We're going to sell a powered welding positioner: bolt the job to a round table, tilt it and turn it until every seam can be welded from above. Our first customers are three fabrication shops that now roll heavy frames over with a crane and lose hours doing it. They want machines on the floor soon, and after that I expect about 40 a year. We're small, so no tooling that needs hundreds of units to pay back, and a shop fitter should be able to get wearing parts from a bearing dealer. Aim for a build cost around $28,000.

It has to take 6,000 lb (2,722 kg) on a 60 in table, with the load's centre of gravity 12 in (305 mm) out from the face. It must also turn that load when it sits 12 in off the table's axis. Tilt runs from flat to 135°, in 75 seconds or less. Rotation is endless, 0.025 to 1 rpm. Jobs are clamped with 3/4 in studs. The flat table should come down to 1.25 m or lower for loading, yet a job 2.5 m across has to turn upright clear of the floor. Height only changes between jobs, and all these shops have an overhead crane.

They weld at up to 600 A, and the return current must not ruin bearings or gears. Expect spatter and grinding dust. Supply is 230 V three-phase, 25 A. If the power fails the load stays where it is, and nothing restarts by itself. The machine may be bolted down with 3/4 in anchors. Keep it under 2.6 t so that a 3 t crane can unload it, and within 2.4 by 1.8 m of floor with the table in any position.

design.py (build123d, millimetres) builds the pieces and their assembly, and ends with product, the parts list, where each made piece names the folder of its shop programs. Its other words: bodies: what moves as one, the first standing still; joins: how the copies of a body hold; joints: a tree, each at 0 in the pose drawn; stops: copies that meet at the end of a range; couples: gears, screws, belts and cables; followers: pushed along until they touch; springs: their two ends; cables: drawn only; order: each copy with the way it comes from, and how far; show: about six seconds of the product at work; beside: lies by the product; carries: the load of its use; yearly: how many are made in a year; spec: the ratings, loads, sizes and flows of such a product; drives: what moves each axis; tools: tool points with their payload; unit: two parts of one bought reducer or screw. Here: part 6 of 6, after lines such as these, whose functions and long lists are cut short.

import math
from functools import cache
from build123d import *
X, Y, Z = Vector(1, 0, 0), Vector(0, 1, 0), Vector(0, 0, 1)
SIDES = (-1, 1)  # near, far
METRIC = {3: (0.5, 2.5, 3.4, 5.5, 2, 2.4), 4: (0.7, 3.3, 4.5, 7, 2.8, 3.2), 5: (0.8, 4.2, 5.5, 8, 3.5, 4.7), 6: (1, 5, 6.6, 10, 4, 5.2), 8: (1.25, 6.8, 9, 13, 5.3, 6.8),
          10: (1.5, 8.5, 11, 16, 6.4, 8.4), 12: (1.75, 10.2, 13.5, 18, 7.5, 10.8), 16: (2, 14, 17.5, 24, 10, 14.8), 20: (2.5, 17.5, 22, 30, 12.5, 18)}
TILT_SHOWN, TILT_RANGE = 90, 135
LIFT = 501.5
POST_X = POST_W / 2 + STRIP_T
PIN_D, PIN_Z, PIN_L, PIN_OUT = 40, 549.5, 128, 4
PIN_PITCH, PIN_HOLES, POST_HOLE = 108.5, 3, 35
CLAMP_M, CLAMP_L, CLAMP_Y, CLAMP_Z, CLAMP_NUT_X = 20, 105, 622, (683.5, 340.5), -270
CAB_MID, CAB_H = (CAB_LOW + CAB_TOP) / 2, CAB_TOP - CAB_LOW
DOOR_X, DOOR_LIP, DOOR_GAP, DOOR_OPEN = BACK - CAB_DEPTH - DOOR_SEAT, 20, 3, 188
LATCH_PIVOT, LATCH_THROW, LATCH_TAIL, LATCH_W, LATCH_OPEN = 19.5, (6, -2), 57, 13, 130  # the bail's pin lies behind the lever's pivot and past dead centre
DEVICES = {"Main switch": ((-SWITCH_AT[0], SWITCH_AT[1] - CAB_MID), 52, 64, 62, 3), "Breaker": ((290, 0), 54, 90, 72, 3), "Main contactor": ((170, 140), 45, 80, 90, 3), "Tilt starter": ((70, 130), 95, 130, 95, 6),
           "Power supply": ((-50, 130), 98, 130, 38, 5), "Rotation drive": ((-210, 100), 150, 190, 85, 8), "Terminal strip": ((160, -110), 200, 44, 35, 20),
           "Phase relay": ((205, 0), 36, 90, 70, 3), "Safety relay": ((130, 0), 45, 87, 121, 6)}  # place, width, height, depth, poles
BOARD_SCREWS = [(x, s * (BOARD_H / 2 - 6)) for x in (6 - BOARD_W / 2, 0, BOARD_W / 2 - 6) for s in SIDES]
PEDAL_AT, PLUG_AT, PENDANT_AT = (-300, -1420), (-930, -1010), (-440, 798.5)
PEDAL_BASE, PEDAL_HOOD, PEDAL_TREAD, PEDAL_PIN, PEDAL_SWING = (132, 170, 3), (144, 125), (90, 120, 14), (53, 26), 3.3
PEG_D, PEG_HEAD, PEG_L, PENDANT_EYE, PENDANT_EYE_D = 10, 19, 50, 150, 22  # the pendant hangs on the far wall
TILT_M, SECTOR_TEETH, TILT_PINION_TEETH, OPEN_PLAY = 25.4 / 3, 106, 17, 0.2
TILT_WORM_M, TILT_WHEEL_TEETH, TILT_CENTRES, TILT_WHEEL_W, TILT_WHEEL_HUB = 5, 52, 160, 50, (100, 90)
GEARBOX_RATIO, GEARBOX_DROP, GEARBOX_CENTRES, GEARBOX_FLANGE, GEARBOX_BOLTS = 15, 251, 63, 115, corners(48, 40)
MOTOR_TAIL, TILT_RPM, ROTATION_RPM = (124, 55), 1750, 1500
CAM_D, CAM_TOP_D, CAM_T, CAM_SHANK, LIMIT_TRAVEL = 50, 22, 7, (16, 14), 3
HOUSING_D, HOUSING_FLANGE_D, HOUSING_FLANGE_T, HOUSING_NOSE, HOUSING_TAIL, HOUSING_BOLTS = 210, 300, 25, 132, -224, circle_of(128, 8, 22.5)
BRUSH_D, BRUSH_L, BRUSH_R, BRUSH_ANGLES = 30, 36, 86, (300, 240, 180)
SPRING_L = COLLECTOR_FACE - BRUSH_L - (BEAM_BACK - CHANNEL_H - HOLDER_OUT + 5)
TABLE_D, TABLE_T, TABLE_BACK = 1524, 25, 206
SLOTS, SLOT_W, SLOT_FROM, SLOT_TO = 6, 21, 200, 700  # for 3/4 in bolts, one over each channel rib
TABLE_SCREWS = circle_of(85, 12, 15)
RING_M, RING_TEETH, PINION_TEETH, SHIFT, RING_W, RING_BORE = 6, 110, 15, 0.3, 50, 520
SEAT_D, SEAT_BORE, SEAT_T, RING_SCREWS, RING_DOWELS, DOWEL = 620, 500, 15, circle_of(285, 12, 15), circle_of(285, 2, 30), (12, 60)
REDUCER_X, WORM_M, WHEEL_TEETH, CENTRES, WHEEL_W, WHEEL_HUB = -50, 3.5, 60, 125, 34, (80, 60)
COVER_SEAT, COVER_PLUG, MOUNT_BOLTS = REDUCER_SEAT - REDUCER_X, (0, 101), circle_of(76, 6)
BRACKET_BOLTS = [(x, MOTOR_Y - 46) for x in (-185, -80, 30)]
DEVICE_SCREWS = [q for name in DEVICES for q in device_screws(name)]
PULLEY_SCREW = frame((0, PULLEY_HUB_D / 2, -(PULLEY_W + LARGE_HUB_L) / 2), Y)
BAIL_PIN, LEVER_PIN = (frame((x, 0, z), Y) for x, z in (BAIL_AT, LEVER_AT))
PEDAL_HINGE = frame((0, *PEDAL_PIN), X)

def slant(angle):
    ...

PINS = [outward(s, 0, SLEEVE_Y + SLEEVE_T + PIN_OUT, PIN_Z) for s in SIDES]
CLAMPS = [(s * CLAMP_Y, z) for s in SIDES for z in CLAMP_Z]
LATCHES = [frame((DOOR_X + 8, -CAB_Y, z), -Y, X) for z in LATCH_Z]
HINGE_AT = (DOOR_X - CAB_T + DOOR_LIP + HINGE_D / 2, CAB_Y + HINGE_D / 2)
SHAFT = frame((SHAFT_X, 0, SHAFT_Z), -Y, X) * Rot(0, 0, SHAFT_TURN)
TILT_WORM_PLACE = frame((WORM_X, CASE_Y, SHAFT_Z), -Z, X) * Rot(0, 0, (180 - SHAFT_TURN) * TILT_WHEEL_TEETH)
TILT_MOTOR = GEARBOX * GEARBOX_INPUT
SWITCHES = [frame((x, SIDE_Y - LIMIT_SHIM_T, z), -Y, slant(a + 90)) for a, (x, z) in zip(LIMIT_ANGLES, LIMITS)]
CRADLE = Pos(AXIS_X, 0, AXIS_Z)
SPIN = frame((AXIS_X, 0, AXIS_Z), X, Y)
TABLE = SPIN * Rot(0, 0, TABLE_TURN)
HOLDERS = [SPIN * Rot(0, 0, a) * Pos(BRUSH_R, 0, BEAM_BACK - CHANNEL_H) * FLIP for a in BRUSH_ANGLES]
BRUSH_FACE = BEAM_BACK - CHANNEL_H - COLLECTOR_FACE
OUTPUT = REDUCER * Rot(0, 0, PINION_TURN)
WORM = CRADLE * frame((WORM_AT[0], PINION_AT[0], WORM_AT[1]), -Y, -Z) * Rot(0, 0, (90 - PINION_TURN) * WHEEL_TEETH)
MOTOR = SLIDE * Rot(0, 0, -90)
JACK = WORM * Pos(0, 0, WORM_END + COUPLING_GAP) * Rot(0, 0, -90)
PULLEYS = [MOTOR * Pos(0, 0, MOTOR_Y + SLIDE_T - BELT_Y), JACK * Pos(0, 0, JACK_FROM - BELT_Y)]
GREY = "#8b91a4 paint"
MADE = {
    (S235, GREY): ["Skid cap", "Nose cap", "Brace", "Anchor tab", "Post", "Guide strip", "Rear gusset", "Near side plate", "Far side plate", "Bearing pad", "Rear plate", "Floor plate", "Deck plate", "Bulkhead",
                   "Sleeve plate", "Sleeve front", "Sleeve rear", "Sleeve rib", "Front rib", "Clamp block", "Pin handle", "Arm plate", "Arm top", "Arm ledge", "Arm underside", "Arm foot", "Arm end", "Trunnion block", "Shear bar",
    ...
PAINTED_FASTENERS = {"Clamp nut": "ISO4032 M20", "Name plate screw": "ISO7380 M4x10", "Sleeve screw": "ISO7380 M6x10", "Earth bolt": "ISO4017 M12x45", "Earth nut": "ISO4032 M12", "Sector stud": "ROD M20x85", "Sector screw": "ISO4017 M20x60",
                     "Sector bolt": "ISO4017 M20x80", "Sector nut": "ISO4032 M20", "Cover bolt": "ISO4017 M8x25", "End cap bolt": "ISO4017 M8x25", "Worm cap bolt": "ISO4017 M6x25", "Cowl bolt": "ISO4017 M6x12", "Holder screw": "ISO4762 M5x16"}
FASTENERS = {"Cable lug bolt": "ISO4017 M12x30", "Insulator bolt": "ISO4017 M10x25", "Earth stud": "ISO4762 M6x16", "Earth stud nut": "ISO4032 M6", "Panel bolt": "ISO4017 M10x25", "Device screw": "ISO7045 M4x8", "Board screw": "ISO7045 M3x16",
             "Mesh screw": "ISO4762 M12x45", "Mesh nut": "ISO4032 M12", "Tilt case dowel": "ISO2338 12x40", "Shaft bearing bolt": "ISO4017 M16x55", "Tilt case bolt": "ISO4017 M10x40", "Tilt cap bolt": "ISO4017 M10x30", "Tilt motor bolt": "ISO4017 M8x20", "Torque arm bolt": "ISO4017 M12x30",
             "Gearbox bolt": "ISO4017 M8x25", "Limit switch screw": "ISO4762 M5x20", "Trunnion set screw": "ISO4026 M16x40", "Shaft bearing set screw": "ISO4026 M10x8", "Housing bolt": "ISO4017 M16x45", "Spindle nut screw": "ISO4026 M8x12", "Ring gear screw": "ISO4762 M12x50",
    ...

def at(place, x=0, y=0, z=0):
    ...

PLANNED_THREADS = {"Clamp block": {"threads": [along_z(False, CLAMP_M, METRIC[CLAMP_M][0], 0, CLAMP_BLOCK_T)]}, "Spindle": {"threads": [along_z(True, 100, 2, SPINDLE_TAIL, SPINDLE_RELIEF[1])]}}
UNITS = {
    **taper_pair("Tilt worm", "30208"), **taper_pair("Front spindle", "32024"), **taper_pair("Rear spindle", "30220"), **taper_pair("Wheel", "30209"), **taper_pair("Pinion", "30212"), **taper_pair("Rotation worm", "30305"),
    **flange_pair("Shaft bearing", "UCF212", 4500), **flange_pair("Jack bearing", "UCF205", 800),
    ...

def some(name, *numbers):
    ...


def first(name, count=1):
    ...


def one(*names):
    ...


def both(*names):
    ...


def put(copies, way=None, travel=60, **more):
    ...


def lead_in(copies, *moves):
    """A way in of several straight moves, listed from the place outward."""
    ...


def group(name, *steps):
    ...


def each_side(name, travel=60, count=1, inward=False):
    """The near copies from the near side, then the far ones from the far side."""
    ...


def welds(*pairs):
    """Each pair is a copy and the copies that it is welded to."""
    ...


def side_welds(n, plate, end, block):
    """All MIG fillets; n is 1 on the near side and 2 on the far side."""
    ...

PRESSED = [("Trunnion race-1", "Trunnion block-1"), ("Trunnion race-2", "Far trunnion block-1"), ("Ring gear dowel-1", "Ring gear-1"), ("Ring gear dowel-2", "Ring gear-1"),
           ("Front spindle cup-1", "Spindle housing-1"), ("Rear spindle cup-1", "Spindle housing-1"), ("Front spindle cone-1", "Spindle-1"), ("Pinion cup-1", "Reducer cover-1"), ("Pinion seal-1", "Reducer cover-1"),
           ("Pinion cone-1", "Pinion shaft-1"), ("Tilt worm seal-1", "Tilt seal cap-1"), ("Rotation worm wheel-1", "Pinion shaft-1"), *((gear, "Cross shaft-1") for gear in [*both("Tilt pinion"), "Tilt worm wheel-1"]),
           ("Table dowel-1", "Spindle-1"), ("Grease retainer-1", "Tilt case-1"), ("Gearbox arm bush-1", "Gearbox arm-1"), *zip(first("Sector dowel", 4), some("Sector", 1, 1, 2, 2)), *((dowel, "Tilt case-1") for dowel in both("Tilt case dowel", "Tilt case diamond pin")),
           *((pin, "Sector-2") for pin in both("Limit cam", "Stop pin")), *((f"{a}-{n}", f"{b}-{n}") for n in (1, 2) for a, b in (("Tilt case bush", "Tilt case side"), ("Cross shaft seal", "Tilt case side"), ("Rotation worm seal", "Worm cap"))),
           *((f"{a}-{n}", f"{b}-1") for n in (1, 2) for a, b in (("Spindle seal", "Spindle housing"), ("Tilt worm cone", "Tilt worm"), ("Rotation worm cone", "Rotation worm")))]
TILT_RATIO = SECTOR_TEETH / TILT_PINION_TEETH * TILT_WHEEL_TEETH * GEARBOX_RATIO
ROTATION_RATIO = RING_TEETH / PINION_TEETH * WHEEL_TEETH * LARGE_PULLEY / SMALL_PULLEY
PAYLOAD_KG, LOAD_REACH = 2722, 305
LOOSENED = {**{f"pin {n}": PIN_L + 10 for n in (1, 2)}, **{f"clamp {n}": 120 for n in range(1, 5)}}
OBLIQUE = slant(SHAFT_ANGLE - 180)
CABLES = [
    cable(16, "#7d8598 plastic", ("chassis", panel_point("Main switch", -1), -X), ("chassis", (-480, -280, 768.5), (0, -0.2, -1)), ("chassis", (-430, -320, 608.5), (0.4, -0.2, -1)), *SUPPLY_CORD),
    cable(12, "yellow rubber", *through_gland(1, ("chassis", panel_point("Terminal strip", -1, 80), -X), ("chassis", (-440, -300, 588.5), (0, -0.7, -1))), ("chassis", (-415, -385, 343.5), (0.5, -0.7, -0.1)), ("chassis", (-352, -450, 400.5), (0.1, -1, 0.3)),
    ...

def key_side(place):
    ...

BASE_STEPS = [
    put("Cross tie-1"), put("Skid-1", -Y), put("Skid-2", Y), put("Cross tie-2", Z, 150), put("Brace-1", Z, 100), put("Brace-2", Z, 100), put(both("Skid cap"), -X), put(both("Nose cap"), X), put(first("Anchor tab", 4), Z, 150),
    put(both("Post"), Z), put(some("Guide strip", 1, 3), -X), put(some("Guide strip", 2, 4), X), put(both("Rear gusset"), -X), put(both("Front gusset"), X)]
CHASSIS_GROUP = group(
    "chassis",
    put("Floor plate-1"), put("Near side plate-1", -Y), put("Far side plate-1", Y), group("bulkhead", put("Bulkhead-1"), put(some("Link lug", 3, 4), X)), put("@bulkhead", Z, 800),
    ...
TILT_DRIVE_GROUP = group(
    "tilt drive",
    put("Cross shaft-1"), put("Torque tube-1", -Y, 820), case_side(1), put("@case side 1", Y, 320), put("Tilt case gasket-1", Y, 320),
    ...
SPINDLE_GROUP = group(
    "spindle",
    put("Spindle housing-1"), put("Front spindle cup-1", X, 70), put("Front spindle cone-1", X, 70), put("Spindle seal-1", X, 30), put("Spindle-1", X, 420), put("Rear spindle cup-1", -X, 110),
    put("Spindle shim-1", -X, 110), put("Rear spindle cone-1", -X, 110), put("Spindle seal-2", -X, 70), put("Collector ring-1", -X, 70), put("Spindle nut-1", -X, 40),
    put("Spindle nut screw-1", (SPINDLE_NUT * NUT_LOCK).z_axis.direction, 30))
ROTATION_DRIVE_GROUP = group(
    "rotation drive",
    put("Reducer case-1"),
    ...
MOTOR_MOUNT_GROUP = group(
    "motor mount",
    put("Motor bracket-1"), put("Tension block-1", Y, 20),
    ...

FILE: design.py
CRADLE_GROUP = group(
    "cradle",
    put("Beam bottom-1"), put("Beam back-1", Z), put("Beam top-1", Z), put("Near end plate-1", -Y), put("Far end plate-1", Y), *each_side("Trunnion hub"), put("Beam front-1", X), put(both("Lobe rib"), -X), put("Lobe web-1", -X),
    # The seats are faced and bored in the welded beam; then the channel is stitched on, away from the rear bore
    put("Back channel-1", -X, 120),
    SPINDLE_GROUP, put("@spindle", X, 400), put(first("Housing bolt", len(HOUSING_BOLTS)), X, 55), put(some("Grease nipple", 4, 5), -Z, 60),
    *(put(first(name, len(HOLDERS)), -X, 80) for name in ("Earth brush", "Brush spring", "Brush holder")), put(first("Holder screw", 2 * len(HOLDERS)), -X, 25), put(["Conduit clip-2", "Lead clip-2"], -X), put(some("Clip bolt", 3, 4), -X, 20),
    ROTATION_DRIVE_GROUP, put("@rotation drive", -X, 110), put(first("Reducer bolt", len(MOUNT_BOLTS)), X, 50), put("Coupling disc-1", -Y, 20),
    # The jack shaft's hub slides into the slot of the disc as the bracket comes down on the beam
    MOTOR_MOUNT_GROUP, lead_in("@motor mount", key_side(WORM) * 80, Z * 500), put(first("Bracket bolt", len(BRACKET_BOLTS)), Z, 25),
    put("Input key-3", key_side(JACK), 10), put("Reducer pulley-1", -Y, 50), put("Pulley set screw-2", (PULLEYS[1] * PULLEY_SCREW).z_axis.direction, 20),
    *(put(belt, in_place="wound") for belt in both("Belt")),  # laid over the pulleys with the motor slid up
    group("guard", put("Guard band-1"), put("Guard apron-1", -Z, 30), put("Guard face-1", -Y, 20), put("Guard back-1", Y, 20),
          put("Brake cover-1", Y, 20), put("Brake cover end-1", Y, 20), put("Shaft guard-1", Y, 20)), put("@guard", Z, 450), lead_in(both("Guard bolt"), Y * 180, X * 35, Z * 500),
    *each_side("Sector", 100), put(both("Sector stud"), -Y, 90), put(some("Sector nut", 7, 8), -Y, 35), *each_side("Sector screw", 70, 2), put(first("Sector bolt", 2), -Y, 90), put(some("Sector bolt", 3, 4, 5, 6), Y, 90),
    put(first("Sector nut", 2), Y, 25), put(some("Sector nut", 3, 4, 5, 6), -Y, 25), *each_side("Sector dowel", 70, 2), put(both("Limit cam"), Y, 20), put(both("Stop pin"), Y, 40))
TABLE_GROUP = group(
    "table",
    put("Table plate-1"), put("Table rim-1", X, 40), put("Table hub-1", -X), put(first("Table rib", SLOTS), -X), put("Skirt half-1", -X, 100), put("Skirt half-2", -X, 100), put("Gear seat-1", -X),
    put("Ring gear-1", -X), put(both("Ring gear dowel"), -X, 70), put(first("Ring gear screw", len(RING_SCREWS)), -X, 70))
DOOR_GROUP = group(
    "door",
    put("Door-1"), put("Switch handle-1", -X, 20), put("Handle nut-1", X, 20), put("Earth stud-2", -X, 25), put("Earth lock washer-2", X, 20), put("Earth stud nut-2", X, 20))
PANEL_GROUP = group(
    "panel",
    put("Panel-1"), put(one(*DEVICES), -X), put(first("Device screw", len(DEVICE_SCREWS)), -X, 20), put(first("Board spacer", len(BOARD_SCREWS)), -X, 20), put("Control board-1", -X, 30), put(first("Board screw", len(BOARD_SCREWS)), -X, 25))
ORDER = [
    *BASE_STEPS, CHASSIS_GROUP, put("@chassis", Z, 950), *each_side("Sleeve screw", 20),
    *(step for n, s in zip((1, 2), SIDES) for step in (group(f"pin {n}", put(f"Height pin-{n}"), put(f"Pin handle-{n}", Y * s)), put(f"@pin {n}", Y * s, 150))),
    *(step for n in range(1, 5) for step in (group(f"clamp {n}", put(f"Clamp screw-{n}"), put(f"Clamp nut-{n}", X, 80)), put(f"@clamp {n}", -X, 130))),
    *(put([f"Trunnion race-{n}", f"Trunnion ball-{n}"], Y * -s, 80) for n, s in zip((1, 2), SIDES)), *each_side("Trunnion spacer", 40, inward=True),
    put(both("Grease nipple"), slant(135), 20), *each_side("Name plate"), *each_side("Name plate screw", 20, 4),
    lead_in(both("Insulator"), Z * 50, X * 400, Z * 700), put(some("Insulator bolt", 1, 3), -Z, 30), put("Earth lug-1", -X, 250), lead_in(some("Insulator bolt", 2, 4), Z * 50, X * 400, Z * 700),
    put("Earth bolt-1", Z), put("Earth nut-1", -Z, 45), *(lead_in(copy, Z * 50, X * 300, Z * 700) for copy in one("Cable lug", "Cable lug bolt")), lead_in("Earth nut-2", Z * -30, X * 300, Z * 700),
    put(["Conduit clip-1", "Lead clip-1"], -Z), put(both("Clip bolt"), -Z, 20), TILT_DRIVE_GROUP, lead_in("@tilt drive", (45, 0, 45), X * 700),
    *(lead_in(some("Shaft bearing bolt", 4 * n + 2 * k + 1, 4 * n + 2 * k + 2), Y * -57 * s, X * 70 * way, Y * -45 * s, Z * 500) for n, s in enumerate(SIDES) for k, way in enumerate(SIDES)),
    lead_in(both("Limit shim"), Y * -90, Z * 300), *(put([f"Limit switch-{n}", f"Limit plunger-{n}"], -Y) for n in (1, 2)), lead_in(first("Limit switch screw", 4), Y * -90, Z * 300),
    CRADLE_GROUP, put("@cradle", OBLIQUE, 700), put(both("Trunnion shim"), Z, 160), *each_side("Trunnion pin", 260), put(both("Trunnion set screw"), -Z, 45),

    # The mesh is set and the bearings' bolts are tightened; then the link is dropped in, and clamped between washers that fit
    *(group(f"mesh screw {n}", put(f"Mesh screw-{n}"), put(f"Mesh nut-{n}", X if n % 2 else Z, 45)) for n in range(1, 5)),
    *(lead_in(f"@mesh screw {2 * n + 1}", X * -45, Y * -30 * s, Z * 500) for n, s in enumerate(SIDES)), *(put(f"@mesh screw {n}", -Z, 40) for n in (2, 4)),
    group("link", put(one("Upper rod end", "Upper rod end ball")), put("Rod end nut-1", -Z, 45), put(one("Lower rod end", "Lower rod end ball"), -Z, 35)), put("@link", Z, 400),
    lead_in(both("Link washer"), Z * -70, Y * -150, Z * 500), put(some("Link washer", 3, 4), Z, 60),
    put(both("Link bolt"), -Y, 90), put(both("Link nut washer"), Y, 30), put(both("Link nut"), Y, 30),
    put("Table dowel-1", X, 30), TABLE_GROUP, put("@table", X, 160), put(first("Table screw", len(TABLE_SCREWS)), X, 80),
    put(first("Conduit elbow", 4), -Y, 30), put(first("Elbow locknut", 4), Y, 20), put(first("Cable gland", 3), -Z, 30), put(first("Gland locknut", 3), Z, 20),
    put("Earth stud-1", -Y, 25), put("Earth lock washer-1", Y, 20), put("Earth stud nut-1", Y, 20),
    put(first("Panel spacer", 4), -X, 250), PANEL_GROUP, put("@panel", -X, 250), put(first("Panel bolt", 4), -X, 40),
    # Hinges and keepers are welded on before the chassis is painted; the door comes off, by its loose pins, while the panel goes in
    put("Cable tie mount-1", -Y, 10), DOOR_GROUP, put("@door", -X, 100),
    *(put([f"Hinge pin half-{n}", f"Hinge cap half-{n}", f"Hinge pin-{n}"], Y, 20) for n in (1, 2)), lead_in(both("Latch keeper"), X * 6.5, Y * -60),
    put("Door seal-1", in_place="wound"),  # stuck into the open door from the roll
    lead_in("Pendant-1", Z * (PENDANT_EYE_D - PEG_D) / 2, Y * 60), put(one("Pedal hood", "Pedal"), Z), put("Supply plug-1", Z),
]


def copies_in(*steps):
    return [copy for step in steps for copy in (copies_in(*step["steps"]) if "steps" in step else step["put"]) if copy[0] != "@"]


def every(*names):
    return [copy for copy in copies_in(*ORDER) if copy.rsplit("-", 1)[0] in names]


BODIES = {
    "base": copies_in(*BASE_STEPS) + one("Pedal hood", "Supply plug"),
    "pedal": one("Pedal"),
    **{f"pin {n}": [f"Height pin-{n}", f"Pin handle-{n}"] for n in (1, 2)},
    **{f"clamp {n}": [f"Clamp screw-{n}", f"Clamp nut-{n}"] for n in range(1, 5)},
    **{f"plunger {n}": [f"Limit plunger-{n}"] for n in (1, 2)},
    "cross shaft": every("Cross shaft", "Torque tube", "Tilt pinion", "Tilt pinion key", "Tilt wheel key", "Tilt worm wheel", "Shaft bearing ring", "Shaft bearing set screw"),
    "tilt worm": every("Tilt worm", "Tilt worm cone", "Tilt worm key", "Gearbox output", "Gearbox washer", "Gearbox washer bolt"),
    "tilt rotor": every("Tilt rotor", "Gearbox input"),
    "table": copies_in(TABLE_GROUP) + every("Table screw", "Table dowel", "Spindle", "Spindle shim", "Front spindle cone", "Rear spindle cone", "Collector ring", "Spindle nut", "Spindle nut screw"),
    "pinion shaft": every("Pinion shaft", "Pinion cone", "Wheel spacer", "Rotation wheel key", "Rotation worm wheel", "Wheel cone", "End washer", "End washer bolt"),
    "rotation worm": every("Rotation worm", "Rotation worm cone", "Reducer fan", "Impeller set screw", "Input key", "Coupling hub", "Coupling disc", "Coupling set screw", "Jack shaft", "Jack bearing ring", "Jack bearing set screw", "Reducer pulley", "Brake disc") + ["Pulley set screw-2"],
    "rotation rotor": every("Rotation rotor", "Motor pulley") + ["Pulley set screw-1"],
    "door": copies_in(DOOR_GROUP) + every("Latch keeper", "Hinge cap half", "Hinge pin", "Door seal"),
    **{f"{body} {n}": [f"{name}-{n}"] for n in (1, 2) for body, name in (("latch", "Latch lever"), ("bail", "Latch bail"))},
}
for body, members in (("cradle", copies_in(CRADLE_GROUP) + every("Trunnion pin", "Trunnion shim", "Trunnion spacer", "Trunnion ball", "Trunnion set screw")), ("chassis", copies_in(*ORDER))):
    BODIES[body] = [copy for copy in members if not any(copy in taken for taken in BODIES.values())]


def joint(name, kind, on, place, axis, **more):
    return {"name": name, "type": kind, "on": on, "moves": more.pop("moves", name), "at": at(place), "axis": [round(v, 6) for v in axis], **more}


product = {
    "name": "Gear-driven welding positioner, 6,000 lb, 60 in table",
    "yearly": 40,
    "pieces": {
        **{name: {"folder": name.lower().replace(" ", "_"), "material": material, "finish": finish, **PLANNED_THREADS.get(name, {})} for (material, finish), names in MADE.items() for name in names},
        **{name: {"bought": standard, "finish": GREY} for name, standard in PAINTED_FASTENERS.items()},
        **{name: {"bought": standard} for name, standard in FASTENERS.items()},
        **UNITS,
    },
    "bodies": BODIES,
    "joins": [
        *side_welds(1, *one("Near side plate", "Near end plate", "Trunnion block")), *side_welds(2, *one("Far side plate", "Far end plate", "Far trunnion block")),
        *welds(("Brace-1", "Brace-2"), one("Rear plate", "Floor plate", "Deck plate"), one("Bulkhead", "Floor plate", "Far side plate") + some("Link lug", 3, 4), one("Torque arm") + both("Link lug"), one("Hood", "Deck plate", "Hood cheek", "Far hood cheek"),
               one("Cabinet body", "Cabinet top", "Cabinet bottom", "Rear plate", "Pendant peg"), one("Beam top", "Beam back", "Beam front"), one("Beam bottom", "Beam back", "Beam front"), one("Back channel", "Beam back"),
               one("Table plate", "Table rim", "Table hub"), *((part, *first("Table rib", SLOTS)) for part in one("Table plate", "Table hub", "Gear seat")), both("Skirt half"),
               *((rib, *one("Beam front", "Beam top", "Lobe web")) for rib in both("Lobe rib")), one("Lobe web", "Beam top"), one("Far side plate", "Stop block"), one("Cross shaft", "Torque tube"), one("Motor bracket", "Tension block"),
               one("Guard band", "Guard face", "Guard back", "Guard apron"), one("Brake cover", "Guard back", "Brake cover end"), one("Brake cover end", "Shaft guard"), one("Fan cowl", "Cowl tab")),
        *([*pair, "press"] for pair in PRESSED),
        ["Door seal-1", "Door-1", "glue"], ["Cable tie mount-1", "Cabinet body-1", "glue"], ["Pendant-1", "Pendant peg-1", "rests"],
    ],
    "joints": [
        # A crane lifts the unloaded chassis. The pins pass through sleeve, post and side plate up to 217, and through post and lug at 284.5, 393 and 501.5
        joint("height", "slide", "base", Pos(0, 0, PIN_Z), Z, moves="chassis", range=[0, LIFT], comes_out=True, after=LOOSENED, holds_by=["Height pin-1", "Post-1"]),
        *(joint(f"pin {n + 1}", "slide", "chassis", place, Y * s, range=[0, PIN_L + 10], comes_out=True) for n, (s, place) in enumerate(zip(SIDES, PINS))),
        # The screws only take out play: the sleeves' walls carry the overhang. The lock nuts stand backed off and turn with their screws
        *(joint(f"clamp {n + 1}", "screw", "chassis", Pos(-POST_X, *q), -X, pitch=METRIC[CLAMP_M][0], range=[0, 19 * 360], comes_out=True) for n, q in enumerate(CLAMPS)),
        *(joint(f"latch {n + 1}", "hinge", "chassis", place * LEVER_PIN, -Z, range=[0, LATCH_OPEN], after={f"bail {n + 1}": LATCH_OPEN}, holds_by=[f"Latch lever-{n + 1}", f"Door latch-{n + 1}"]) for n, place in enumerate(LATCHES)),
        *(joint(f"bail {n + 1}", "hinge", f"latch {n + 1}", place * BAIL_PIN, Z, range=[0, LATCH_OPEN], holds_by=[f"Latch bail-{n + 1}", f"Latch lever-{n + 1}"]) for n, place in enumerate(LATCHES)),
        joint("door", "hinge", "chassis", Pos(*HINGE_AT, CAB_MID), -Z, range=[0, DOOR_OPEN], after={f"{name} {n}": LATCH_OPEN for name in ("bail", "latch") for n in (1, 2)}, holds_by="hand"),
        joint("pedal", "hinge", "base", Pos(*PEDAL_AT) * PEDAL_HINGE, X, range=[0, PEDAL_SWING], holds_by=one("Pedal", "Pedal hood")),
        joint("tilt", "hinge", "chassis", CRADLE, Y, moves="cradle", range=[-TILT_SHOWN, TILT_RANGE - TILT_SHOWN]),
        joint("cross shaft", "hinge", "chassis", SHAFT, Y),
        joint("tilt worm", "hinge", "chassis", TILT_WORM_PLACE, Z),
        joint("tilt rotor", "hinge", "chassis", TILT_MOTOR, Y),
        *(joint(f"plunger {n + 1}", "slide", "chassis", place, Y, range=[0, LIMIT_TRAVEL + 2]) for n, place in enumerate(SWITCHES)),
        joint("rotation", "hinge", "cradle", SPIN, X, moves="table"),
        joint("pinion shaft", "hinge", "cradle", OUTPUT, X),
        joint("rotation worm", "hinge", "cradle", WORM, Y),
        joint("rotation rotor", "hinge", "cradle", MOTOR, Y),
    ],
    "stops": [{"joint": "height", "at": 0, "between": ["Sleeve front-1", "Front gusset-1"]}, *({"joint": f"pin {n}", "at": 0, "between": [f"Height pin-{n}", f"Post-{n}"]} for n in (1, 2))],
    "couples": [
        {"follows": "cross shaft", "drive": "tilt", "ratio": -SECTOR_TEETH / TILT_PINION_TEETH, "between": ["Tilt pinion-1", "Sector-1"]},
        {"follows": "cross shaft", "drive": "tilt", "ratio": -SECTOR_TEETH / TILT_PINION_TEETH, "between": ["Tilt pinion-2", "Sector-2"]},
        {"follows": "tilt worm", "drive": "cross shaft", "ratio": -TILT_WHEEL_TEETH, "between": ["Tilt worm-1", "Tilt worm wheel-1"]},
        {"follows": "tilt rotor", "drive": "tilt worm", "ratio": GEARBOX_RATIO, "between": ["Gearbox input-1", "Gearbox output-1"], "unit": True},
        {"follows": "pinion shaft", "drive": "rotation", "ratio": -RING_TEETH / PINION_TEETH, "between": ["Pinion shaft-1", "Ring gear-1"]},
        {"follows": "rotation worm", "drive": "pinion shaft", "ratio": WHEEL_TEETH, "between": ["Rotation worm-1", "Rotation worm wheel-1"]},
        *({"follows": "rotation rotor", "drive": "rotation worm", "between": ["Motor pulley-1", "Reducer pulley-1"], "belt": belt} for belt in both("Belt")),
    ],
    "followers": [{"joint": f"plunger {n}", "between": [f"Limit plunger-{n}", f"Limit cam-{n}"], "toward": -1} for n in (1, 2)],
    "springs": [{"copy": f"Brush spring-{n + 1}", "from": ["cradle", at(place, 0, 0, BRUSH_FACE + BRUSH_L)], "to": ["cradle", at(place, 0, 0, BRUSH_FACE + BRUSH_L + SPRING_L)]} for n, place in enumerate(HOLDERS)],
    # Tilt: limited by the worm set's 2800 N m at the cross shaft, to which the overload relay is set; the motor's 12 N m would give more. Rotation: 14.3 N m and 40% when creeping, 9.6 N m and 58% at full speed.
    "drives": [
        {"joint": "tilt", "by": one("Tilt motor", "Tilt rotor"), "rated": 17400, "peak": 26000, "speed": round(6 * TILT_RPM / TILT_RATIO, 2), "brake": True},
        {"joint": "rotation", "by": one("Rotation motor", "Rotation rotor"), "rated": 8135, "peak": 12000, "speed": round(6 * ROTATION_RPM / ROTATION_RATIO, 2), "brake": True},
    ],
    "tools": [{"on": "Table plate-1", "at": at(TABLE, 0, 0, TABLE_BACK + TABLE_T + LOAD_REACH), "payload_kg": PAYLOAD_KG}],
    "carries": [{"on": one("Table plate"), "newtons": round(9.81 * PAYLOAD_KG, -2)}],
    "beside": one("Pedal hood", "Pedal", "Supply plug"),
    "cables": CABLES,
    "order": ORDER,
    "show": [
        {"move": {"tilt": -TILT_SHOWN}, "seconds": 1.3},
        {"move": LOOSENED, "seconds": 0.4},
        {"move": {"height": 2 * PIN_PITCH}, "seconds": 0.9},
        {"move": dict.fromkeys(LOOSENED, 0), "seconds": 0.4},
        {"move": {"tilt": -45, "rotation": 90}, "seconds": 1},
        {"move": {"rotation": 270}, "seconds": 1.2, "steady": True},
        {"move": {"tilt": TILT_RANGE - TILT_SHOWN, "rotation": 360}, "seconds": 1.3},
    ],
    "spec": {"grams": 2270000, "volts": 230, "watts": 3700},
}
